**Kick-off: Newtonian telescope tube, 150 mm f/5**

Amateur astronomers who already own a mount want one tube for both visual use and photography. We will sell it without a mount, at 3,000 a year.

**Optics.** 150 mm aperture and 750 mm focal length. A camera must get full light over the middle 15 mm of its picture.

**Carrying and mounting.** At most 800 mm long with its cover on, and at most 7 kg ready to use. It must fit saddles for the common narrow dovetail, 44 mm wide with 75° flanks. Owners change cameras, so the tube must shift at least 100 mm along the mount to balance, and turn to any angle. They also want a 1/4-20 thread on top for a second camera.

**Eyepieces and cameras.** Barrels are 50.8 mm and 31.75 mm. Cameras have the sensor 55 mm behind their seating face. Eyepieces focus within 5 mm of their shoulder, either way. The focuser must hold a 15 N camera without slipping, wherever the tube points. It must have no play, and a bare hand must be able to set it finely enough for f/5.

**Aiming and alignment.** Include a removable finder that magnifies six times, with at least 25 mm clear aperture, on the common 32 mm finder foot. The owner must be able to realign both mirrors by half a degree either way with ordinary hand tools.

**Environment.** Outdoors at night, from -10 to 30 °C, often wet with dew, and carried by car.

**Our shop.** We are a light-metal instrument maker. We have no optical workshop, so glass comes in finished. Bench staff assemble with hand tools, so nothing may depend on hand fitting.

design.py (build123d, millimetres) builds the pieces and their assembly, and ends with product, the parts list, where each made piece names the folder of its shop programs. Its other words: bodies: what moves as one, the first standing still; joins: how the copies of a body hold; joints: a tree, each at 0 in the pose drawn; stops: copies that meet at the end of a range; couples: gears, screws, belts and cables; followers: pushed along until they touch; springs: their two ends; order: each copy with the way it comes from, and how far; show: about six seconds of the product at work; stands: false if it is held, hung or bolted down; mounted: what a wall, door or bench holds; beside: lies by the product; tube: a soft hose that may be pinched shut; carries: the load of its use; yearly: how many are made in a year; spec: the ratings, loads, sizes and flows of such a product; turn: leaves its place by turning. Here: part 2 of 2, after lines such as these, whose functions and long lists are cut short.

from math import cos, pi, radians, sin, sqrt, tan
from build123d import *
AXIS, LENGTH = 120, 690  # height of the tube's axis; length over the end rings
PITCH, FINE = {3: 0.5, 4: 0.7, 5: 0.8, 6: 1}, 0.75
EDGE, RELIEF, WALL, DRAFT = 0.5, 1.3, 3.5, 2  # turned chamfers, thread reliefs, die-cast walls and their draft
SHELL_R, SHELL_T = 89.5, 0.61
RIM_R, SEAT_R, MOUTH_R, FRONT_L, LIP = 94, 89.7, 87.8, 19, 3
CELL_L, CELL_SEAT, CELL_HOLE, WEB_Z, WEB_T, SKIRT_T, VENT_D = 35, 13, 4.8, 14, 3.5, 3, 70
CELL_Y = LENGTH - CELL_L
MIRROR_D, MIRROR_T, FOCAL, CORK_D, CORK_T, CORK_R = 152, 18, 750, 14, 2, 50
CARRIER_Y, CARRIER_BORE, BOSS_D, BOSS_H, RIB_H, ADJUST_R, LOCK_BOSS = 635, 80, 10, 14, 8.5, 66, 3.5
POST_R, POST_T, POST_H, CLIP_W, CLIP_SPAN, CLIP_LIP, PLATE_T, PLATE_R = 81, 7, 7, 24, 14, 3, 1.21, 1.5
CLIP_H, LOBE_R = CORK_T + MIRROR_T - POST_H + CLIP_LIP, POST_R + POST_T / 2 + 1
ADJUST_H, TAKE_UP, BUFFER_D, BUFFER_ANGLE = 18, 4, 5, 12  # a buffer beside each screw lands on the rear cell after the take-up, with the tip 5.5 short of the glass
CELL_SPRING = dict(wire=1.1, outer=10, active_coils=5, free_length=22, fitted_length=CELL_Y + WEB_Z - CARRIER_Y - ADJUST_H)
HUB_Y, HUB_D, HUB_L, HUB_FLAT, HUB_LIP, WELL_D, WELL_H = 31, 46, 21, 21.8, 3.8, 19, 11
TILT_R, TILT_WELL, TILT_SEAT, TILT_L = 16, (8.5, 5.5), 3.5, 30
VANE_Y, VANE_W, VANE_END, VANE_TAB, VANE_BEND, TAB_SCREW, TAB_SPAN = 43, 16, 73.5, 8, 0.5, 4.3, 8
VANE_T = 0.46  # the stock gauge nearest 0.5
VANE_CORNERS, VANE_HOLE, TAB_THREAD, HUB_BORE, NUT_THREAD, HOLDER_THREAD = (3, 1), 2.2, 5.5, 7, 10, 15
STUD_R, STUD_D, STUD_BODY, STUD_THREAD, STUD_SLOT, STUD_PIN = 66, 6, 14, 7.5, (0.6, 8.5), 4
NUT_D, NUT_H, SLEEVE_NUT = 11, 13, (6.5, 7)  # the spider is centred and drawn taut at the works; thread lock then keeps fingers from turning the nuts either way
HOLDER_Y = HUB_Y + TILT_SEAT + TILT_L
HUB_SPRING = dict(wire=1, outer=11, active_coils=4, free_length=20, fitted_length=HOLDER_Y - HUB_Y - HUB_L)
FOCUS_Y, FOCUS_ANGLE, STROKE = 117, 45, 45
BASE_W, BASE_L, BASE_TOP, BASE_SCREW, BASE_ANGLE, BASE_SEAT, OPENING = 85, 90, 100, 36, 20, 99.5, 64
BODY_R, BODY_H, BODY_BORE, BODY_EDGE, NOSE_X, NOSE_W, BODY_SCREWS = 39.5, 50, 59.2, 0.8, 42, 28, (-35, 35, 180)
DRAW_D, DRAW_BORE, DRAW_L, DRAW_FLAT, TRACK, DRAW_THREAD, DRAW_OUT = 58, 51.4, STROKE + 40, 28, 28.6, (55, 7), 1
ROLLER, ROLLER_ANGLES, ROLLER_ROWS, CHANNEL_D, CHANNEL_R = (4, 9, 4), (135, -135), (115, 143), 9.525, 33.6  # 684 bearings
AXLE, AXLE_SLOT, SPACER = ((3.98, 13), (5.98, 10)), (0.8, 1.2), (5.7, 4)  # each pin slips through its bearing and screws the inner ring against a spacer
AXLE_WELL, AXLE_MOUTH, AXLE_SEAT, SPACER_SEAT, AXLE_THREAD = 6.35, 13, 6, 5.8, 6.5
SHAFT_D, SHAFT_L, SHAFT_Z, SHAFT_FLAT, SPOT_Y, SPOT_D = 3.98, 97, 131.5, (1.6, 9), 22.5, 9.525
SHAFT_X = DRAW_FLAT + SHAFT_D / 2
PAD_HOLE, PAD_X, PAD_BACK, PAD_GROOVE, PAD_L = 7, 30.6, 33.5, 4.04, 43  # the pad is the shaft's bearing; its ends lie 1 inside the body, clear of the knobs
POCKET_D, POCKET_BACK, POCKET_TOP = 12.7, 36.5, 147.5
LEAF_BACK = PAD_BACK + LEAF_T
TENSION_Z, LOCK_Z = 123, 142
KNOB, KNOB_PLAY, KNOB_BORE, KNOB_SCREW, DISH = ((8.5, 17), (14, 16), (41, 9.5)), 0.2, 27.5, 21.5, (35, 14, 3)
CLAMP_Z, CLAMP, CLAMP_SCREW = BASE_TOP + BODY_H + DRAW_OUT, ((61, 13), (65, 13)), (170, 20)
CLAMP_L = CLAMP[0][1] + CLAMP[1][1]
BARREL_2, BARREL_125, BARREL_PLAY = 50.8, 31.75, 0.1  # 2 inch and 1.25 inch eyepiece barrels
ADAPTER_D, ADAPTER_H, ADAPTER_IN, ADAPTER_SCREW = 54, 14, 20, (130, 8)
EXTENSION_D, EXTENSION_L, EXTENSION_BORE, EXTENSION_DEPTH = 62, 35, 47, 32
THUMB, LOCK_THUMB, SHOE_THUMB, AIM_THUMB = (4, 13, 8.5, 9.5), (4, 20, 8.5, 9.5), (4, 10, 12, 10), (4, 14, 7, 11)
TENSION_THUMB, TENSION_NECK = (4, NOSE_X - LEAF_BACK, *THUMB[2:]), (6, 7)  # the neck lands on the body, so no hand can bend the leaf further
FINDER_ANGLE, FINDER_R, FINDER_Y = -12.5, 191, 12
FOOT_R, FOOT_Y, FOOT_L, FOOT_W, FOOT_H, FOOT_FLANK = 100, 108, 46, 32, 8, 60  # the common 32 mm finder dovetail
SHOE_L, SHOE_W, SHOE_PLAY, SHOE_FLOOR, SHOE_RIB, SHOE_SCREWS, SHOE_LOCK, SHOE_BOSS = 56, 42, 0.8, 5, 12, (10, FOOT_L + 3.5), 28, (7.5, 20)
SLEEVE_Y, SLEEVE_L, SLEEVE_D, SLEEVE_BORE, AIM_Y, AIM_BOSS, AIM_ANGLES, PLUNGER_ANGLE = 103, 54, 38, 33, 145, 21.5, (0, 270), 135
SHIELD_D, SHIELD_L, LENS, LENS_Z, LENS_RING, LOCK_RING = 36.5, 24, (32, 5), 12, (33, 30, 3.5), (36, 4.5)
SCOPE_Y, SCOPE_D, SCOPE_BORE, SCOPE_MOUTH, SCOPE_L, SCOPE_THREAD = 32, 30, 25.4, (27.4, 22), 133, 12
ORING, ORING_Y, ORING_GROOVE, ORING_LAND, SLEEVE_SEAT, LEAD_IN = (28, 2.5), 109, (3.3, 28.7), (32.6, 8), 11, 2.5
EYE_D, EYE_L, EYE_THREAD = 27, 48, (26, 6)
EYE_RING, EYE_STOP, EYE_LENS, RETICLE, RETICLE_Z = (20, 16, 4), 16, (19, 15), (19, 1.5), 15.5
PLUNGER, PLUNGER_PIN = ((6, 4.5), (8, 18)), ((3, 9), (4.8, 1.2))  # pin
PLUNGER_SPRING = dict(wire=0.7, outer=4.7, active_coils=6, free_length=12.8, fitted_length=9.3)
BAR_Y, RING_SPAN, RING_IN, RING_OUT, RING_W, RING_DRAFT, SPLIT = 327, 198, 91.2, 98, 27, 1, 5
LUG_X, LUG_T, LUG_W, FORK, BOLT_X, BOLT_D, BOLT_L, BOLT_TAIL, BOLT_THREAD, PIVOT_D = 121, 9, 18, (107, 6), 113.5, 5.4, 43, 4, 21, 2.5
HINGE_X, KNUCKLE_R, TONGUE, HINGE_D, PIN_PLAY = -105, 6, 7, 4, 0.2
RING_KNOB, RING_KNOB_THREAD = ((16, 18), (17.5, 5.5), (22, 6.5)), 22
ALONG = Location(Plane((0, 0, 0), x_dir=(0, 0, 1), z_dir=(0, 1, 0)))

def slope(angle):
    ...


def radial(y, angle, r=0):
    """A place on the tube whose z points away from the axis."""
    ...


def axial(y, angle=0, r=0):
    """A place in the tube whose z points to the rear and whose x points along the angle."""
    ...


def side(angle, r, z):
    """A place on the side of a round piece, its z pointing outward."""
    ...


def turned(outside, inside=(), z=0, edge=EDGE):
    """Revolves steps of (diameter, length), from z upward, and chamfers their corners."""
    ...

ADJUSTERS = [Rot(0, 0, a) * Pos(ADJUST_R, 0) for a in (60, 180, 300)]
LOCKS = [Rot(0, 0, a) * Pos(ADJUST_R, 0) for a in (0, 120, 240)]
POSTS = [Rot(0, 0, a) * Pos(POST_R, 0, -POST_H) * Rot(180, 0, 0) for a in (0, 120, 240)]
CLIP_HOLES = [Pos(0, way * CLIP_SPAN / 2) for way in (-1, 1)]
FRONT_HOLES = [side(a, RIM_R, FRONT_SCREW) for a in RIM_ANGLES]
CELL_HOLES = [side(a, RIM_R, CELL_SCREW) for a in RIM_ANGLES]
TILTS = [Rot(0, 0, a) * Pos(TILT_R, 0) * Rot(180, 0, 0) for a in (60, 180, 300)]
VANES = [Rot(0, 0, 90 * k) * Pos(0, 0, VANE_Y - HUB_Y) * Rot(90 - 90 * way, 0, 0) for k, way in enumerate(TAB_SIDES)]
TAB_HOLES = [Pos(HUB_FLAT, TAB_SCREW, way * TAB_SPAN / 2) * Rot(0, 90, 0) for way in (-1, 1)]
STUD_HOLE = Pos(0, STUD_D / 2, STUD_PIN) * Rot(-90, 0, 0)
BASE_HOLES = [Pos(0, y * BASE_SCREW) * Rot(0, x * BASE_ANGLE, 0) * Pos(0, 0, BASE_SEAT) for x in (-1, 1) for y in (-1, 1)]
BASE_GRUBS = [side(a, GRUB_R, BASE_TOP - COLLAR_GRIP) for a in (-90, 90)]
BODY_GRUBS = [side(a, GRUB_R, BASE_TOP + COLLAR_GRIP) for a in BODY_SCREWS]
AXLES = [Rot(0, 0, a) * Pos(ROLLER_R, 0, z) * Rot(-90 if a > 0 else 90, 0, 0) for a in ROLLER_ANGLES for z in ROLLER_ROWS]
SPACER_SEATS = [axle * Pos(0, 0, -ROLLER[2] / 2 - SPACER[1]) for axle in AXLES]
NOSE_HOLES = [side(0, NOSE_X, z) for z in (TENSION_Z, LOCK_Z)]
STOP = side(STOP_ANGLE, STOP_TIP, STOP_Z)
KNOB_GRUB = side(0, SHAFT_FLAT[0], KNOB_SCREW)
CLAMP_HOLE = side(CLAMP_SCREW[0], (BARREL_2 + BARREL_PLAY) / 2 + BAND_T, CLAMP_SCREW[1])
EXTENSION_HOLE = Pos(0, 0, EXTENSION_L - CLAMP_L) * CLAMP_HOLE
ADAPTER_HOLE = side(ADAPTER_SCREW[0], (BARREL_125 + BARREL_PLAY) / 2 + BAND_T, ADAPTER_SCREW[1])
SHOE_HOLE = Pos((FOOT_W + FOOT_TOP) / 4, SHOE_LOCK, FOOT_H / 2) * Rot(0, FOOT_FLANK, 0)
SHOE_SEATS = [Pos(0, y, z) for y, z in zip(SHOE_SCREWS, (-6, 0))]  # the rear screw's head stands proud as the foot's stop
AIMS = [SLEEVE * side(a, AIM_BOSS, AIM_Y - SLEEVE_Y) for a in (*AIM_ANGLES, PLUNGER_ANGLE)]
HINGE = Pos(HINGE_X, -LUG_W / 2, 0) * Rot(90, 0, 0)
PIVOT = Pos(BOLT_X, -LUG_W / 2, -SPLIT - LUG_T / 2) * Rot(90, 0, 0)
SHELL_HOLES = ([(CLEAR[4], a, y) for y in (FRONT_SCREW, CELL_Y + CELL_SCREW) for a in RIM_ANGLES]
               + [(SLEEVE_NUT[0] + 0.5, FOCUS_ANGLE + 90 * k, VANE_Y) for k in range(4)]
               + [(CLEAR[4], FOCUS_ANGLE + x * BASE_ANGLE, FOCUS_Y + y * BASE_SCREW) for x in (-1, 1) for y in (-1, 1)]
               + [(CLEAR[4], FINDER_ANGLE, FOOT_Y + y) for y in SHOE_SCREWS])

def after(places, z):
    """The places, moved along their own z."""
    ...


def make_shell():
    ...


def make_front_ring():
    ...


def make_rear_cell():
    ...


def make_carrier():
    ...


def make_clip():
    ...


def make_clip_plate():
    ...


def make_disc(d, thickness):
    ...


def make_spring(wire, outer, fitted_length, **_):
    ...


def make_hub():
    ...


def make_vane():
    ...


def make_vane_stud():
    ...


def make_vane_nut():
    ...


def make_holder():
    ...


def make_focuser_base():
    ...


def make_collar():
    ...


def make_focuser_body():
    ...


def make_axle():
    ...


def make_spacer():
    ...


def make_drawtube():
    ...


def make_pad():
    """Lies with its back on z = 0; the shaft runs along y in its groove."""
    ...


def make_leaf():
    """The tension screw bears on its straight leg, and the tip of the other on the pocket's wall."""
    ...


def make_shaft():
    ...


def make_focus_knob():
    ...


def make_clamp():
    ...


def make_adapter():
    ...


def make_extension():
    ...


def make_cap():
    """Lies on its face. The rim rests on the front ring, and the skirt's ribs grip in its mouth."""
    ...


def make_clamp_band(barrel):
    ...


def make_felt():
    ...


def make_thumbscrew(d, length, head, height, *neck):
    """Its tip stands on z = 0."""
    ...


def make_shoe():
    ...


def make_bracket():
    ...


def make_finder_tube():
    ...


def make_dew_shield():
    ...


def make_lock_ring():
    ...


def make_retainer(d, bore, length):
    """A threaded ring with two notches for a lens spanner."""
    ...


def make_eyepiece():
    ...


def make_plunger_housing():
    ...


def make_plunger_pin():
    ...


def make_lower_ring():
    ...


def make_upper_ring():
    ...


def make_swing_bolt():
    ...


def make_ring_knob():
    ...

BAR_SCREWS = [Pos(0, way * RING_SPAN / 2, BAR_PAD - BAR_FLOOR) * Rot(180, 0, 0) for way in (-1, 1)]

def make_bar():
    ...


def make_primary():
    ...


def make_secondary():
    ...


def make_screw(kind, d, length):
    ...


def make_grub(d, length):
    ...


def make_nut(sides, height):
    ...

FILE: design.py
def make_knurled_screw(d, length):
    with BuildPart() as p:
        turned([(d, length), (2 * d, 1.5 * d), (4 * d, {4: 3.5, 5: 4}[d])], z=-length)
    return p.part


def make_pin(d, length, bore=0):
    """A dowel, or with a bore a spring pin as fitted; its slit is left out"""
    with BuildPart() as p:
        turned([(d, length)], [(bore, length)], edge=d / 20 if bore else d / 10)
    return p.part


def make_race(bore, outside):
    with BuildPart() as p:
        turned([(outside, ROLLER[2])], [(bore, ROLLER[2])], edge=0)
    return p.part

def make_oring():
    with BuildPart() as p:
        Torus(sum(ORING) / 2, ORING[1] / 2)
    return p.part


def make_lens(d, thickness, crown):
    with BuildPart() as p:
        with BuildSketch(Plane.XZ):
            with BuildLine():
                Polyline((d / 2 - 2, 0), (d / 2, 0), (d / 2, thickness), (0, thickness), (0, -crown))
                TangentArc((0, -crown), (d / 2 - 2, 0), tangent=(1, 0))
            make_face()
        revolve(axis=Axis.Z)
    return p.part


def on(frames, places):
    return [frame * place for frame in frames for place in places]


# Where the pieces sit in the product
FLIP = Rot(180, 0, 0)
NUT_R, WELD_R = (sqrt((SHELL_R - SHELL_T) ** 2 - corner ** 2) for corner in (4.05, 3.5))  # a nut's corners rest on the inside of the shell
CELL, CARRIER, HUB, FOCUSER = axial(CELL_Y), axial(CARRIER_Y), axial(HUB_Y, FOCUS_ANGLE), radial(FOCUS_Y, FOCUS_ANGLE)
CLIPS, STUDS = on([CARRIER], POSTS), on([HUB], on(VANES, [side(0, STUD_R, 0)]))
VANE_NUTS = [radial(VANE_Y, FOCUS_ANGLE + 90 * k, SHELL_R) for k in range(4)]
DRAWTUBE = FOCUSER * Pos(0, 0, CLAMP_Z)
ADAPTER = DRAWTUBE * Pos(0, 0, CLAMP_L)
EXTENSION, CAP = Pos(-200, BAR_Y, EXTENSION_L) * FLIP, Pos(-250, 540, 0)
SHAFT = FOCUSER * Pos(SHAFT_X, 0, SHAFT_Z) * Rot(-90, 0, 0)
TENSION = FOCUSER * side(0, LEAF_BACK, TENSION_Z)
KNOBS = [SHAFT * turn * Pos(0, 0, SPOT_Y + KNOB_PLAY) for turn in (FLIP, Pos())]
SHOE = radial(FOOT_Y, FINDER_ANGLE, FOOT_R)
SHIELD, SCOPE, EYE = (axial(y, FINDER_ANGLE, FINDER_R) for y in (FINDER_Y, SCOPE_Y, SCOPE_Y + SCOPE_L - EYE_THREAD[1]))
EYE_END = EYE_THREAD[1] + EYE_L
AIM_TIPS = after(on([SHOE], AIMS), SCOPE_D / 2 - AIM_BOSS)
HOUSING, PLUNGER_SEAT = SHOE * AIMS[2], AIM_TIPS[2] * Pos(0, 0, PLUNGER_PIN[0][1] + PLUNGER_PIN[1][1])
RINGS = [Pos(0, BAR_Y + way * RING_SPAN / 2, AXIS) for way in (-1, 1)]
BOLTS = on(RINGS, [Pos(BOLT_X, 0, -SPLIT - LUG_T / 2)])
FRONT_SCREWS, CELL_SCREWS = after(on([axial(0)], FRONT_HOLES), -0.08), after(on([CELL], CELL_HOLES), -0.04)
TUBE_SCREWS = on([FOCUSER], BASE_HOLES) + [SHOE * SHOE_SEATS[1]]
NUTS = [radial(y, angle, NUT_R) * FLIP for d, angle, y in SHELL_HOLES[:3] + SHELL_HOLES[-6:]]
WELD_NUTS = [radial(y, angle, WELD_R) * FLIP for d, angle, y in SHELL_HOLES[3:6]]  # no spanner reaches behind the rear cell

if __name__ == "__main__":
    rim_screw, thumbscrew, eye_ring, felt = make_screw("pan", 4, 10), make_thumbscrew(*THUMB), make_retainer(*EYE_RING), make_felt()
    band = Rot(0, 0, CLAMP_SCREW[0]) * Pos(0, 0, CLAMP_SCREW[1]) * make_clamp_band(BARREL_2)
    assembly = Compound(children=[
        axial(LIP) * make_shell(),  # Shell-1
        axial(0) * make_front_ring(),  # Front ring-1
        *on(FRONT_SCREWS, [rim_screw]),  # Front ring screw
        *on(NUTS, [make_nut(6, 3.2)]),  # Nut
        *on(WELD_NUTS, [make_nut(4, 3.5)]),  # Weld nut
        CELL * make_rear_cell(),  # Rear cell-1
        *on(CELL_SCREWS, [rim_screw]),  # Rear cell screw
        CARRIER * make_carrier(),  # Mirror carrier-1
        *on([CARRIER * Rot(0, 0, a) * Pos(CORK_R, 0, -CORK_T) for a in (0, 120, 240)], [make_disc(CORK_D, CORK_T)]),  # Cork pad
        CARRIER * Pos(0, 0, -CORK_T) * make_primary(),  # Primary mirror-1
        *on(CLIPS, [make_clip()]),  # Mirror clip
        *on(after(CLIPS, CLIP_H), [make_clip_plate()]),  # Clip plate

        *on(after(on(CLIPS, CLIP_HOLES), CLIP_H + PLATE_T), [make_screw("pan", 3, 25)]),  # Clip screw
        *on(after(on([CARRIER], ADJUSTERS), ADJUST_H), [make_spring(**CELL_SPRING)]),  # Cell spring

        *on(after(on([CELL], ADJUSTERS), WEB_Z + WEB_T), [make_knurled_screw(5, 30)]),  # Collimation screw
        *on(after(on([CARRIER], LOCKS), BOSS_H + 30), [make_knurled_screw(4, 30)]),  # Mirror lock screw
        HUB * make_hub(),  # Spider hub-1
        *on(on([HUB], VANES), [make_vane()]),  # Vane
        *on(after(on([HUB], on(VANES, TAB_HOLES)), VANE_T), [make_screw("button", 3, 5)]),  # Vane screw
        *on(STUDS, [make_vane_stud()]),  # Vane stud
        *on(after(on(STUDS, [STUD_HOLE]), -STUD_D), [make_pin(2, STUD_D, 1.2)]),  # Vane pin
        *on(VANE_NUTS, [make_vane_nut()]),  # Vane nut
        axial(HOLDER_Y, FOCUS_ANGLE) * make_holder(),  # Secondary holder-1
        axial(FOCUS_Y, FOCUS_ANGLE) * make_secondary(),  # Secondary mirror-1
        HUB * Pos(0, 0, HUB_L) * make_spring(**HUB_SPRING),  # Hub spring-1
        HUB * Pos(0, 0, WELL_H) * FLIP * make_screw("pan", 6, 35),  # Centre screw-1
        *on(after(on([HUB], TILTS), -TILT_SEAT), [make_screw("pan", 4, TILT_L)]),  # Tilt screw
        FOCUSER * make_focuser_base(),  # Focuser base-1
        *on(TUBE_SCREWS, [make_screw("cap", 4, 16)]),  # Tube screw
        FOCUSER * Pos(0, 0, BASE_TOP) * make_collar(),  # Focuser collar-1
        *on(after(on([FOCUSER], BASE_GRUBS), 12), [make_grub(4, 12)]),  # Base set screw
        FOCUSER * make_focuser_body(),  # Focuser body-1
        *on(after(on([FOCUSER], BODY_GRUBS), 10), [make_grub(4, 10)]),  # Body set screw
        *on(after(on([FOCUSER], AXLES), ROLLER[2] / 2), [make_axle()]),  # Bearing pin
        *on(on([FOCUSER], SPACER_SEATS), [make_spacer()]),  # Bearing spacer
        *on(after(on([FOCUSER], AXLES), -ROLLER[2] / 2), [make_race(ROLLER[0], 5.6)]),  # Bearing inner ring
        *on(after(on([FOCUSER], AXLES), -ROLLER[2] / 2), [make_race(5.8, ROLLER[1])]),  # Bearing outer ring
        DRAWTUBE * make_drawtube(),  # Drawtube-1
        FOCUSER * STOP * Pos(0, 0, 12) * make_grub(4, 12),  # Stop screw-1
        FOCUSER * Pos(PAD_BACK, 0, SHAFT_Z) * Rot(0, -90, 0) * make_pad(),  # Pressure pad-1
        FOCUSER * make_leaf(),  # Leaf spring-1
        SHAFT * make_shaft(),  # Focus shaft-1
        *on(KNOBS, [make_focus_knob()]),  # Focus knob
        *on(after(on(KNOBS, [KNOB_GRUB]), 5), [make_grub(3, 5)]),  # Small set screw
        TENSION * make_thumbscrew(*TENSION_THUMB, TENSION_NECK),  # Tension screw-1
        *on([DRAWTUBE * CLAMP_HOLE, ADAPTER * ADAPTER_HOLE, EXTENSION * EXTENSION_HOLE], [thumbscrew]),  # Thumbscrew
        FOCUSER * side(0, DRAW_FLAT, LOCK_Z) * make_thumbscrew(*LOCK_THUMB),  # Focus lock screw-1
        DRAWTUBE * make_clamp(),  # Eyepiece clamp-1
        *on([DRAWTUBE, EXTENSION * Pos(0, 0, EXTENSION_L - CLAMP_L)], [band]),  # Clamp band
        ADAPTER * make_adapter(),  # Adapter-1
        ADAPTER * Rot(0, 0, ADAPTER_SCREW[0]) * Pos(0, 0, ADAPTER_SCREW[1]) * make_clamp_band(BARREL_125),  # Adapter band-1
        EXTENSION * make_extension(),  # Extension tube-1
        CAP * make_cap(),  # Dust cap-1
        SHOE * make_shoe(),  # Finder shoe-1
        SHOE * SHOE_SEATS[0] * rim_screw,  # Shoe fixing screw-1
        SHOE * SHOE_HOLE * make_thumbscrew(*SHOE_THUMB),  # Shoe screw-1
        SHOE * make_bracket(),  # Finder bracket-1
        SCOPE * make_finder_tube(),  # Finder tube-1
        SCOPE * Pos(0, 0, ORING_Y - SCOPE_Y) * make_oring(),  # Finder O-ring-1
        SHIELD * make_dew_shield(),  # Dew shield-1
        SHIELD * Pos(0, 0, SHIELD_L) * make_lock_ring(),  # Lock ring-1
        SHIELD * Pos(0, 0, LENS_Z) * make_lens(*LENS, 1.2),  # Objective-1
        SHIELD * Pos(0, 0, LENS_Z - LENS_RING[2]) * make_retainer(*LENS_RING),  # Objective ring-1
        EYE * make_eyepiece(),  # Eyepiece barrel-1
        EYE * Pos(0, 0, RETICLE_Z) * make_disc(*RETICLE),  # Reticle-1
        EYE * Pos(0, 0, EYE_END - EYE_RING[2] - EYE_LENS[1]) * make_disc(*EYE_LENS),  # Eye lens-1
        *on([EYE * Pos(0, 0, RETICLE_Z - EYE_RING[2]), EYE * Pos(0, 0, EYE_END) * FLIP], [eye_ring]),  # Eyepiece ring
        *on(AIM_TIPS[:2], [make_thumbscrew(*AIM_THUMB)]),  # Aiming screw
        HOUSING * make_plunger_housing(),  # Plunger housing-1
        AIM_TIPS[2] * make_plunger_pin(),  # Plunger pin-1
        PLUNGER_SEAT * make_spring(**PLUNGER_SPRING),  # Plunger spring-1
        HOUSING * Pos(0, 0, PLUNGER[1][1]) * make_grub(6, 5),  # Plunger plug-1
        Pos(0, BAR_Y) * make_bar(),  # Dovetail bar-1
        *on(on([Pos(0, BAR_Y)], BAR_SCREWS), [make_screw("cap", 6, 16)]),  # Bar screw
        *on(RINGS, [make_lower_ring()]),  # Lower ring
        *on(on(RINGS, [FLIP]), [make_upper_ring()]),  # Upper ring
        *on(on(RINGS, [FLIP * ALONG, ALONG]), [felt]),  # Felt
        *on(after(on(RINGS, [HINGE]), -LUG_W), [make_pin(HINGE_D, LUG_W, 2.4)]),  # Hinge pin
        *on(after(on(RINGS, [PIVOT]), -LUG_W), [make_pin(PIVOT_D, LUG_W, 1.5)]),  # Pivot pin
        *on(BOLTS, [make_swing_bolt()]),  # Swing bolt
        *on(on(RINGS, [Pos(BOLT_X, 0, SPLIT + LUG_T)]), [make_ring_knob()]),  # Ring knob
    ])


def way(place):
    return Plane(place).z_dir


def copies(*names):
    """Copy names: "Nut*3" gives Nut-1 to Nut-3, and "Nut" gives Nut-1."""
    return [f"{name.split('*')[0]}-{k + 1}" for name in names for k in range(int((name + "*1").split("*")[1]))]


def put(name, places, travel, first=1):
    """One step for each copy, which comes in along the z of its place."""
    return [{"put": [name if "@" in name else f"{name}-{first + k}"], "from": way(place), "travel": travel} for k, place in enumerate(places)]


def group(name, first, *steps):
    return {"group": name, "steps": [{"put": [first]}, *steps]}


def threads(d, places, z0, z1, male=False, pitch=None):
    return [{"male": male, "d": d, "pitch": pitch or PITCH[d], "from": (p * Pos(0, 0, z0)).position, "to": (p * Pos(0, 0, z1)).position} for p in places]


def made(folder, material, finish, *lists, **more):
    return {"folder": folder, "material": material, "finish": finish, **more, **({"threads": sum(lists, [])} if lists else {})}


def joint(name, kind, base, place, limits=None, **more):
    """A joint along the z of the place; it moves the body of the same name."""
    return {"name": name, "type": kind, "on": base, "moves": name, "at": place.position, "axis": way(place), **({"range": limits} if limits else {}), **more}


def unscrews(name, base, place, d, travel):
    """A screw or knob that is tight at 0, and comes off its thread after the travel."""
    return joint(name, "screw", base, place, [0, round(360 * travel / PITCH[d])], pitch=PITCH[d], comes_out=True)


def spring(copy, first, second, place, sizes):
    return {"copy": copy, "from": [first, place.position], "to": [second, (place * Pos(0, 0, sizes["fitted_length"])).position]}


ALU, DIE, BRASS, SECTION = "aluminium 6061-T6", "aluminium A380", "brass C360", "aluminium 6063-T6"
RED, BLACK, ANODISED, NICKEL, HOME = "#8e1f2b paint", "#232426 paint", "#1f2023 anodised", "nickel", [Pos()]
FRONT, REAR, ABOVE = [axial(0) * FLIP], [axial(0)], [Pos()]
ROLLERS, LOCK_SCREWS = on([FOCUSER], AXLES), after(on([CARRIER], LOCKS), BOSS_H)
SPRING_ENDS = after(on([CARRIER], ADJUSTERS), ADJUST_H)
TURNS = STROKE * 360 / (pi * SHAFT_D)
TUBE_SLIDE = [BAR_Y + (RING_SPAN + RING_W) / 2 - CELL_Y, BAR_Y - (RING_SPAN + RING_W) / 2 + RING_IN * cos(radians(2 * FINDER_ANGLE)) * slope(RING_DRAFT) - FOOT_Y - SHOE_L]
EASED = {"ring knob 1": 1440, "ring knob 2": 1440}
UNLOCKED = {f"mirror lock {k}": 1080 for k in (1, 2, 3)}

product = {
    "name": "Newtonian telescope tube 150/750",
    "yearly": 3000,
    "stands": False,
    "mounted": ["Dovetail bar-1"],
    "beside": ["Extension tube-1", "Clamp band-2", "Thumbscrew-3", "Dust cap-1"],
    "pieces": {
        "Shell": made("shell", "steel DC01", "#26282b gloss paint", inside="#0a0a0a paint"),
        "Front ring": made("front_ring", DIE, RED),
        "Rear cell": made("rear_cell", DIE, RED),
        "Mirror carrier": made("mirror_carrier", DIE, BLACK),
        "Cork pad": made("cork_pad", "cork", "cork"),
        "Mirror clip": made("mirror_clip", "rubber EPDM", "black rubber"),
        "Clip plate": made("clip_plate", "stainless steel 304", BLACK),
        "Cell spring": made("cell_spring", "stainless steel 304", "stainless steel"),
        "Spider hub": made("spider_hub", ALU, ANODISED),
        "Vane": made("vane", "stainless steel 304", BLACK, flexible=True),
        "Vane stud": made("vane_stud", BRASS, BLACK, threads(4, HOME, STUD_BODY, STUD_BODY + STUD_THREAD, True)),
        "Vane nut": made("vane_nut", BRASS, "#5a5c60 nickel", threads(4, HOME, -SLEEVE_NUT[1], NUT_THREAD - SLEEVE_NUT[1])),
        "Secondary holder": made("secondary_holder", ALU, ANODISED),
        "Hub spring": made("hub_spring", "stainless steel 304", "stainless steel"),
        "Focuser base": made("focuser_base", SECTION, ANODISED),
        "Focuser collar": made("focuser_collar", ALU, ANODISED),
        "Focuser body": made("focuser_body", SECTION, ANODISED, threads(4, NOSE_HOLES, POCKET_BACK - NOSE_X, 0), threads(4, SPACER_SEATS, -AXLE_THREAD, 0)),
        "Bearing pin": made("bearing_pin", "stainless steel 303", "stainless steel", threads(4, after(HOME, -AXLE[0][1]), 0, AXLE_THREAD, True)),
        "Bearing spacer": made("bearing_spacer", BRASS, "brass"),
        "Drawtube": made("drawtube", ALU, ANODISED, threads(DRAW_THREAD[0], HOME, RELIEF, DRAW_THREAD[1], True, FINE)),
        "Pressure pad": made("pressure_pad", "acetal (POM)", "white plastic"),
        "Leaf spring": made("leaf_spring", "stainless spring steel 301", "stainless steel", flexible=True),
        "Tension screw": made("tension_screw", BRASS, NICKEL, threads(4, HOME, 0, TENSION_THUMB[1], True)),
        "Focus shaft": made("focus_shaft", "stainless steel 420", "stainless steel"),
        "Focus knob": made("focus_knob", ALU, "aluminium"),
        "Thumbscrew": made("thumbscrew", BRASS, NICKEL, threads(4, HOME, 0, THUMB[1], True)),
        "Focus lock screw": made("focus_lock_screw", BRASS, NICKEL, threads(4, HOME, 0, LOCK_THUMB[1], True)),
        "Eyepiece clamp": made("eyepiece_clamp", ALU, ANODISED, threads(DRAW_THREAD[0], HOME, 0, DRAW_THREAD[1], False, FINE), threads(4, [CLAMP_HOLE], 0, 7)),
        "Clamp band": made("clamp_band", "brass C260", "brass", flexible=True),
        "Adapter": made("adapter", ALU, ANODISED, threads(4, [ADAPTER_HOLE], 0, 11)),
        "Adapter band": made("adapter_band", "brass C260", "brass", flexible=True),
        "Extension tube": made("extension_tube", ALU, ANODISED, threads(4, [EXTENSION_HOLE], 0, 5)),
        "Dust cap": made("dust_cap", "PP", "black plastic"),
        "Finder shoe": made("finder_shoe", SECTION, ANODISED, threads(4, [SHOE_HOLE], 0, SHOE_BOSS[0])),
        "Shoe screw": made("shoe_screw", BRASS, NICKEL, threads(4, HOME, 0, SHOE_THUMB[1], True)),
        "Finder bracket": made("finder_bracket", DIE, BLACK, threads(4, AIMS[:2], -5, 0), threads(6, AIMS[2:], -5, 0, False, FINE)),
        "Finder tube": made("finder_tube", ALU, ANODISED, threads(SCOPE_D, HOME, 0, SCOPE_THREAD, True, FINE),
                            threads(EYE_THREAD[0], HOME, SCOPE_L - EYE_THREAD[1], SCOPE_L, False, FINE)),
        "Dew shield": made("dew_shield", ALU, ANODISED, threads(LENS_RING[0], HOME, 0, LENS_Z, False, FINE), threads(SCOPE_D, HOME, LENS_Z + LENS[1], SHIELD_L, False, FINE)),
        "Lock ring": made("lock_ring", ALU, ANODISED, threads(SCOPE_D, HOME, 0, LOCK_RING[1], False, FINE)),
        "Objective ring": made("objective_ring", ALU, ANODISED, threads(LENS_RING[0], HOME, 0, LENS_RING[2], True, FINE)),
        "Eyepiece barrel": made("eyepiece_barrel", ALU, ANODISED, threads(EYE_THREAD[0], HOME, 0, EYE_THREAD[1], True, FINE),
                                threads(EYE_RING[0], HOME, 0, RETICLE_Z, False, FINE), threads(EYE_RING[0], HOME, EYE_END - EYE_RING[2], EYE_END, False, FINE)),
        "Eyepiece ring": made("eyepiece_ring", ALU, ANODISED, threads(EYE_RING[0], HOME, 0, EYE_RING[2], True, FINE)),
        "Aiming screw": made("aiming_screw", BRASS, NICKEL, threads(4, HOME, 0, AIM_THUMB[1], True)),
        "Plunger housing": made("plunger_housing", BRASS, NICKEL, threads(6, HOME, -PLUNGER[0][1], 0, True, FINE)),
        "Plunger pin": made("plunger_pin", BRASS, "brass"),
        "Plunger spring": made("plunger_spring", "stainless steel 304", "stainless steel"),
        "Dovetail bar": made("dovetail_bar", DIE, BLACK),
        "Lower ring": made("lower_ring", DIE, RED),
        "Upper ring": made("upper_ring", DIE, RED),
        "Felt": made("felt", "felt", "black felt"),

        "Swing bolt": made("swing_bolt", "stainless steel 304 cold-drawn", "stainless steel", threads(6, HOME, BOLT_L - BOLT_TAIL - BOLT_THREAD, BOLT_L - BOLT_TAIL, True)),
        "Ring knob": made("ring_knob", ALU, ANODISED, threads(6, HOME, 0, RING_KNOB_THREAD)),
        "Primary mirror": {"bought": "parabolic mirror 152 x 18, focal length 750, aluminised", "material": "glass", "finish": "chrome", "grams": 690},
        "Secondary mirror": {"bought": "elliptical flat mirror, minor axis 63, aluminised", "material": "glass", "finish": "chrome", "grams": 98},
        "Objective": {"bought": "cemented doublet lens 32 x 5, focal length 150", "material": "glass", "finish": "#1c7a5a glass", "grams": 15},
        "Reticle": {"bought": "crosshair reticle 19 x 1.5", "material": "glass", "finish": "clear", "grams": 1},
        "Eye lens": {"bought": "eyepiece lens group 19 x 15, focal length 25", "material": "glass", "finish": "clear", "grams": 10},

        "Collimation screw": {"bought": "knurled thumb screw DIN 464 M5x30", "material": "stainless steel 303", "finish": "stainless steel", "grams": 19,
                              "threads": threads(5, HOME, 0, -30, True)},
        "Mirror lock screw": {"bought": "knurled thumb screw DIN 464 M4x30", "material": "stainless steel 303", "finish": "stainless steel", "grams": 10,
                              "threads": threads(4, HOME, 0, -30, True)},
        "Weld nut": {"bought": "square weld nut DIN 928 M4", "material": "mild steel S235", "finish": "#0a0a0a paint", "threads": threads(4, HOME, 0, 3.5)},
        "Vane screw": {"bought": "flanged button head screw ISO 7380-2 M3x5", "material": "alloy steel 42CrMo4", "finish": "blackened steel", "threads": threads(3, HOME, 0, -5, True)},
        **{name: {"bought": size, "finish": "blackened steel"} for name, size in {
            "Clip screw": "ISO7045 M3x25", "Centre screw": "ISO7045 M6x35", "Tilt screw": "ISO7045 M4x30",
            "Tube screw": "ISO4762 M4x16", "Nut": "ISO4032 M4"}.items()},
        **{name: {"bought": size} for name, size in {
            "Front ring screw": "ISO7045 M4x10", "Rear cell screw": "ISO7045 M4x10", "Shoe fixing screw": "ISO7045 M4x10", "Base set screw": "ISO4026 M4x12",
            "Small set screw": "ISO4026 M3x5", "Plunger plug": "ISO4026 M6x5", "Bearing inner ring": "BEARING 684", "Bearing outer ring": "BEARING 684", "Finder O-ring": "ORING 28x2.5",
            "Bar screw": "ISO4762 M6x16"}.items()},
        **{name: {"bought": size, "finish": "stainless steel"} for name, size in {"Body set screw": "ISO4026 M4x10", "Stop screw": "ISO4026 M4x12"}.items()},
        **{name: {"bought": f"slotted spring pin ISO 8752 {size}", "material": "spring steel", "finish": "steel"} for name, size in {
            "Vane pin": "2x6", "Hinge pin": "4x18", "Pivot pin": "2.5x18"}.items()},
    },
    "bodies": {
        "frame": copies("Dovetail bar", "Lower ring*2"),
        **{f"upper ring {k}": [f"Upper ring-{k}", f"Felt-{2 * k}"] for k in (1, 2)},
        **{f"swing bolt {k}": [f"Swing bolt-{k}"] for k in (1, 2)},
        **{f"ring knob {k}": [f"Ring knob-{k}"] for k in (1, 2)},
        "tube": copies("Shell", "Front ring", "Front ring screw*3", "Nut*9", "Weld nut*3", "Rear cell", "Rear cell screw*3", "Cell spring*3", "Spider hub", "Vane*4",
                       "Vane screw*8", "Vane stud*4", "Vane pin*4", "Vane nut*4", "Hub spring", "Focuser base", "Tube screw*5", "Focuser collar", "Base set screw*2",
                       "Focuser body", "Body set screw*3", "Bearing pin*4", "Bearing spacer*4", "Bearing inner ring*4", "Stop screw", "Pressure pad", "Leaf spring",
                       "Finder shoe", "Shoe fixing screw"),
        "primary": copies("Mirror carrier", "Cork pad*3", "Primary mirror", "Mirror clip*3", "Clip plate*3", "Clip screw*6") + ["Collimation screw-1", "Collimation screw-3"],
        "collimation": ["Collimation screw-2"],
        **{f"mirror lock {k}": [f"Mirror lock screw-{k}"] for k in (1, 2, 3)},
        "secondary": copies("Secondary holder", "Secondary mirror", "Centre screw"),
        **{f"tilt screw {k}": [f"Tilt screw-{k}"] for k in (1, 2, 3)},
        "focus": copies("Focus shaft", "Focus knob*2", "Small set screw*2"),
        "focus lock": ["Focus lock screw-1"],
        "tension": ["Tension screw-1"],
        "drawtube": copies("Drawtube", "Eyepiece clamp", "Clamp band"),
        **{f"roller {k}": [f"Bearing outer ring-{k}"] for k in (1, 2, 3, 4)},
        "clamp screw": ["Thumbscrew-1"],
        "adapter": copies("Adapter", "Adapter band"),
        "adapter screw": ["Thumbscrew-2"],
        "shoe screw": ["Shoe screw-1"],
        "finder": copies("Finder bracket", "Plunger housing", "Plunger spring", "Plunger plug"),
        "aim": copies("Finder tube", "Finder O-ring", "Eyepiece barrel", "Reticle", "Eye lens", "Eyepiece ring*2"),
        "finder focus": copies("Dew shield", "Objective", "Objective ring"),
        "finder lock": ["Lock ring-1"],
        **{f"aiming screw {k}": [f"Aiming screw-{k}"] for k in (1, 2)},
        "plunger": ["Plunger pin-1"],
    },
    # The vane nuts, clip screws, bearing pins, stop screw, plunger plug and the knobs' set screws take thread lock, which is not listed
    "joins": [
        *[[f"Felt-{2 * k - 1}", f"Lower ring-{k}", "glue"] for k in (1, 2)],
        *[[f"Felt-{2 * k}", f"Upper ring-{k}", "glue"] for k in (1, 2)],
        *[[f"{pin} pin-{k}", f"Lower ring-{k}", "press"] for pin in ("Hinge", "Pivot") for k in (1, 2)],
        *[["Shell-1", nut, "weld"] for nut in copies("Weld nut*3")],  # projection welds
        *[[pad, "Mirror carrier-1", "glue"] for pad in copies("Cork pad*3")],
        *[[f"Vane pin-{k}", f"Vane stud-{k}", "press"] for k in (1, 2, 3, 4)],
        ["Secondary mirror-1", "Secondary holder-1", "glue"],  # on three pads of silicone, whose thickness is left out
    ],
    "joints": [
        *[joint(f"swing bolt {k}", "hinge", "frame", BOLTS[k - 1] * ALONG, [0, 203], after={f"ring knob {k}": 1440}, holds_by=[f"Ring knob-{k}", f"Upper ring-{k}"]) for k in (1, 2)],
        *[unscrews(f"ring knob {k}", f"swing bolt {k}", BOLTS[k - 1], 6, 16) for k in (1, 2)],
        *[joint(f"upper ring {k}", "hinge", "frame", RINGS[k - 1] * HINGE, [0, 221], after={**EASED, f"swing bolt {k}": 90}, holds_by=[f"Ring knob-{k}", f"Upper ring-{k}"]) for k in (1, 2)],
        joint("tube", "turn-slide", "frame", axial(BAR_Y), {"slide": TUBE_SLIDE, "turn": [-180, 180]}, after=EASED, holds_by=["Felt-2", "Shell-1"]),
        # Each of the three collimation screws tilts the primary about the other two, and can come out; one is listed, over its working range
        joint("primary", "hinge", "tube", CELL * Pos(ADJUST_R / 2, 0, WEB_Z + WEB_T) * Rot(-90, 0, 0), [-1, 1], after=UNLOCKED),
        joint("collimation", "screw", "primary", CELL * ADJUSTERS[1], [-720, 720], pitch=PITCH[5], after=UNLOCKED),
        *[unscrews(f"mirror lock {k}", "tube", LOCK_SCREWS[k - 1], 4, 28) for k in (1, 2, 3)],
        *[unscrews(f"tilt screw {k}", "tube", HUB * TILTS[k - 1], 4, 29) for k in (1, 2, 3)],
        # The secondary rocks up to 3 degrees on the rim of the centre screw's head, and that screw also sets it along the tube;
        joint("secondary", "ball", "tube", HUB * Pos(0, 0, WELL_H), {"tilt": [-1, 1], "lean": [-1, 1], "turn": [-180, 180]},
              after={f"tilt screw {k}": 360 for k in (1, 2, 3)}, holds_by=["Tilt screw-1", "Secondary holder-1"]),
        unscrews("focus lock", "tube", FOCUSER * NOSE_HOLES[1], 4, 15),
        unscrews("tension", "tube", TENSION, 4, 8),
        joint("focus", "hinge", "tube", SHAFT, [-TURNS * DRAW_OUT / STROKE, TURNS * (1 - DRAW_OUT / STROKE)], after={"focus lock": 360}, holds_by=["Pressure pad-1", "Focus shaft-1"]),
        joint("drawtube", "slide", "tube", DRAWTUBE, [-DRAW_OUT, STROKE - DRAW_OUT], after={"focus lock": 360}, holds_by=["Focus lock screw-1", "Drawtube-1"]),
        *[joint(f"roller {k}", "hinge", "tube", ROLLERS[k - 1]) for k in (1, 2, 3, 4)],
        unscrews("clamp screw", "drawtube", DRAWTUBE * CLAMP_HOLE, 4, 7),
        joint("adapter", "slide", "drawtube", ADAPTER, [0, ADAPTER_IN + 5], comes_out=True, after={"clamp screw": 360}, holds_by=["Clamp band-1", "Adapter-1"]),
        unscrews("adapter screw", "adapter", ADAPTER * ADAPTER_HOLE, 4, 11),
        unscrews("shoe screw", "tube", SHOE * SHOE_HOLE, 4, 8),
        joint("finder", "slide", "tube", SHOE * ALONG * FLIP, [0, FOOT_L + 5], comes_out=True, after={"shoe screw": 360}, holds_by=["Shoe screw-1", "Finder bracket-1"]),
        joint("aim", "ball", "finder", axial(ORING_Y, FINDER_ANGLE, FINDER_R), [-1.6, 1.6], holds_by=["Plunger pin-1", "Finder tube-1"]),
        *[joint(f"aiming screw {k}", "screw", "finder", AIM_TIPS[k - 1], [-385, 385], pitch=PITCH[4]) for k in (1, 2)],  # their working range; they too can come out
        joint("plunger", "slide", "finder", AIM_TIPS[2], [-1.5, 2]),
        # The objective's focusing range; turned further, dew shield and lock ring come off
        joint("finder lock", "screw", "aim", SHIELD, [0, 1440], pitch=FINE),
        joint("finder focus", "screw", "aim", SHIELD, [-720, 720], pitch=FINE, after={"finder lock": 1440}, holds_by=["Lock ring-1", "Dew shield-1"]),
    ],
    "stops": [
        {"joint": "tube.slide", "at": TUBE_SLIDE[0], "between": ["Rear cell-1", "Upper ring-2"]},
        {"joint": "tube.slide", "at": TUBE_SLIDE[1], "between": ["Finder shoe-1", "Upper ring-1"]},
        {"joint": "tension", "at": 0, "between": ["Tension screw-1", "Focuser body-1"]},
        {"joint": "drawtube", "at": -DRAW_OUT, "between": ["Eyepiece clamp-1", "Focuser body-1"]},
        {"joint": "drawtube", "at": STROKE - DRAW_OUT, "between": ["Drawtube-1", "Stop screw-1"]},
        {"joint": "adapter", "at": 0, "between": ["Adapter-1", "Eyepiece clamp-1"]},
        {"joint": "finder", "at": 0, "between": ["Finder bracket-1", "Tube screw-5"]},
    ],
    "couples": [
        {"follows": "drawtube", "drive": "focus", "between": ["Drawtube-1", "Focus shaft-1"], "friction": True},
        *[{"follows": f"roller {k}", "drive": "drawtube", "between": [f"Bearing outer ring-{k}", "Drawtube-1"], "friction": True} for k in (1, 2, 3, 4)],
    ],
    "followers": [
        {"joint": "primary", "between": ["Collimation screw-2", "Rear cell-1"], "toward": -1},
        {"joint": "aim.tilt", "between": ["Finder tube-1", "Aiming screw-2"], "toward": -1},
        {"joint": "aim.lean", "between": ["Finder tube-1", "Aiming screw-1"], "toward": -1},
        {"joint": "plunger", "between": ["Plunger pin-1", "Finder tube-1"], "toward": -1},
    ],
    "springs": [
        *[spring(f"Cell spring-{k + 1}", "primary", "tube", end, CELL_SPRING) for k, end in enumerate(SPRING_ENDS)],
        spring("Hub spring-1", "tube", "secondary", HUB * Pos(0, 0, HUB_L), HUB_SPRING),
        spring("Plunger spring-1", "plunger", "finder", PLUNGER_SEAT, PLUNGER_SPRING),
    ],
    "order": [
        {"put": ["Dovetail bar-1"]},
        *put("Lower ring", RINGS, 30), *put("Bar screw", BAR_SCREWS, 20), *put("Felt", ABOVE, 120), *put("Felt", ABOVE, 120, 3),
        *put("Swing bolt", RINGS, 20), *put("Pivot pin", on(RINGS, [PIVOT]), 20),
        group("tube", "Shell-1", *put("Weld nut", WELD_NUTS, 10),
              group("base", "Focuser base-1", *put("Focuser collar", [FOCUSER], 20), *put("Base set screw", on([FOCUSER], BASE_GRUBS), 15)),
              *put("Finder shoe", [SHOE], 20), *put("@base", [FOCUSER], 20), *put("Tube screw", TUBE_SCREWS, 30), *put("Shoe fixing screw", [SHOE], 20),
              *put("Nut", NUTS[3:], 15, 4),
              group("spider", "Spider hub-1",
                    *put("Vane", on([HUB], on(VANES, [side(0, 0, 0)])), 10), *put("Vane screw", on([HUB], on(VANES, TAB_HOLES)), 10),
                    *put("Vane stud", STUDS, 15), *put("Vane pin", on(STUDS, [STUD_HOLE]), 10), *put("Tilt screw", FRONT * 3, 35), *put("Hub spring", REAR, 20),
                    group("secondary", "Secondary holder-1", *put("Secondary mirror", REAR, 40)), *put("@secondary", REAR, 30), *put("Centre screw", FRONT, 50)),
              *put("@spider", FRONT, 160), *put("Vane nut", VANE_NUTS, 15),
              *put("Front ring", FRONT, 25), *put("Front ring screw", FRONT_SCREWS, 15), *put("Nut", NUTS[:3], 15),
              group("focuser", "Focuser body-1",
                    *put("Bearing spacer", ROLLERS, 40),
                    *[{"put": [f"Bearing inner ring-{k}", f"Bearing outer ring-{k}"], "from": -way(FOCUSER), "travel": BODY_H} for k in (2, 1, 4, 3)],
                    *put("Bearing pin", ROLLERS, 40), *put("Leaf spring", [FOCUSER * FLIP], BODY_H), *put("Focus lock screw", [TENSION], 20),
                    *put("Pressure pad", [SHAFT], 70), *put("Focus shaft", [SHAFT], SHAFT_L),
                    *put("Drawtube", [FOCUSER], DRAW_L + 5), *put("Stop screw", [FOCUSER * STOP], 15), *put("Tension screw", [TENSION], 15),
                    *put("Focus knob", KNOBS, 30), *put("Small set screw", on(KNOBS, [KNOB_GRUB]), 10)),
              *put("@focuser", [FOCUSER], 40), *put("Body set screw", on([FOCUSER], BODY_GRUBS), 12),
              *put("Eyepiece clamp", [FOCUSER], 15), *put("Clamp band", [FOCUSER], 15),
              group("adapter", "Adapter-1", *put("Adapter band", [FOCUSER], 15), *put("Thumbscrew", [ADAPTER * ADAPTER_HOLE], 15, 2)),
              *put("@adapter", [FOCUSER], 25), *put("Thumbscrew", [DRAWTUBE * CLAMP_HOLE], 15),
              group("cell", "Mirror carrier-1",
                    *put("Cork pad", FRONT * 3, 15), *put("Primary mirror", FRONT, 20), *put("Mirror clip", CLIPS, 20), *put("Clip plate", CLIPS, 10),
                    *put("Clip screw", FRONT * 6, 30), *put("Cell spring", REAR * 3, 10), *put("Rear cell", REAR, 30),
                    *put("Collimation screw", REAR * 3, 50), *put("Mirror lock screw", REAR * 3, 50)),
              *put("@cell", REAR, 70), *put("Rear cell screw", CELL_SCREWS, 12)),
        *put("@tube", ABOVE, 140),
        *[step for k in (1, 2) for step in (group(f"upper {k}", f"Upper ring-{k}", *put("Felt", [FLIP], 120, 2 * k)), *put(f"@upper {k}", ABOVE, 120))],
        *put("Hinge pin", on(RINGS, [HINGE]), 20), *put("Ring knob", RINGS, 25),
        group("finder", "Finder tube-1",
              *put("Finder O-ring", REAR, 65), *put("Lock ring", FRONT, 15), *put("Dew shield", FRONT, 10), *put("Objective", FRONT, 25), *put("Objective ring", FRONT, 20),
              group("eyepiece", "Eyepiece barrel-1", *put("Reticle", FRONT, 20), *put("Eye lens", REAR, 30), *put("Eyepiece ring", FRONT + REAR, 20)),
              *put("@eyepiece", REAR, 10), *put("Finder bracket", REAR, 120), *put("Aiming screw", AIM_TIPS[:2], 15),
              group("plunger", "Plunger housing-1", *put("Plunger pin", [HOUSING], 30), *put("Plunger spring", [HOUSING], 20), *put("Plunger plug", [HOUSING], 10)),
              *put("@plunger", [HOUSING], 15)),
        *put("@finder", FRONT, 60), *put("Shoe screw", [SHOE * SHOE_HOLE], 15),
        group("extension", "Extension tube-1", *put("Clamp band", [EXTENSION], 15, 2), *put("Thumbscrew", [EXTENSION * EXTENSION_HOLE], 15, 3)),
        *put("@extension", ABOVE, 60), *put("Dust cap", ABOVE, 20),
    ],
    "carries": [{"on": ["Adapter-1"], "newtons": 15}],
    "spec": {
        "size": [None, LENGTH, None],
        "grams": 5500,
        "mates": [["Upper ring-1", "1/4-20"], ["Upper ring-2", "1/4-20"]],
        "work": [{"drive": "focus", "by": "finger", "out": "drawtube", "travel": STROKE, "newtons": 15}],
    },
    "show": [
        {"move": {"focus lock": 360}, "seconds": 0.5},
        {"move": {"focus": 1200}, "seconds": 2},
        {"move": {"focus": 500}, "seconds": 1},
        {"move": {"aiming screw 1": 385, "aiming screw 2": -385}, "seconds": 0.5},
        {"move": EASED, "seconds": 1},
        {"move": {"tube.slide": -40, "tube.turn": -30}, "seconds": 1.5},
    ],
}
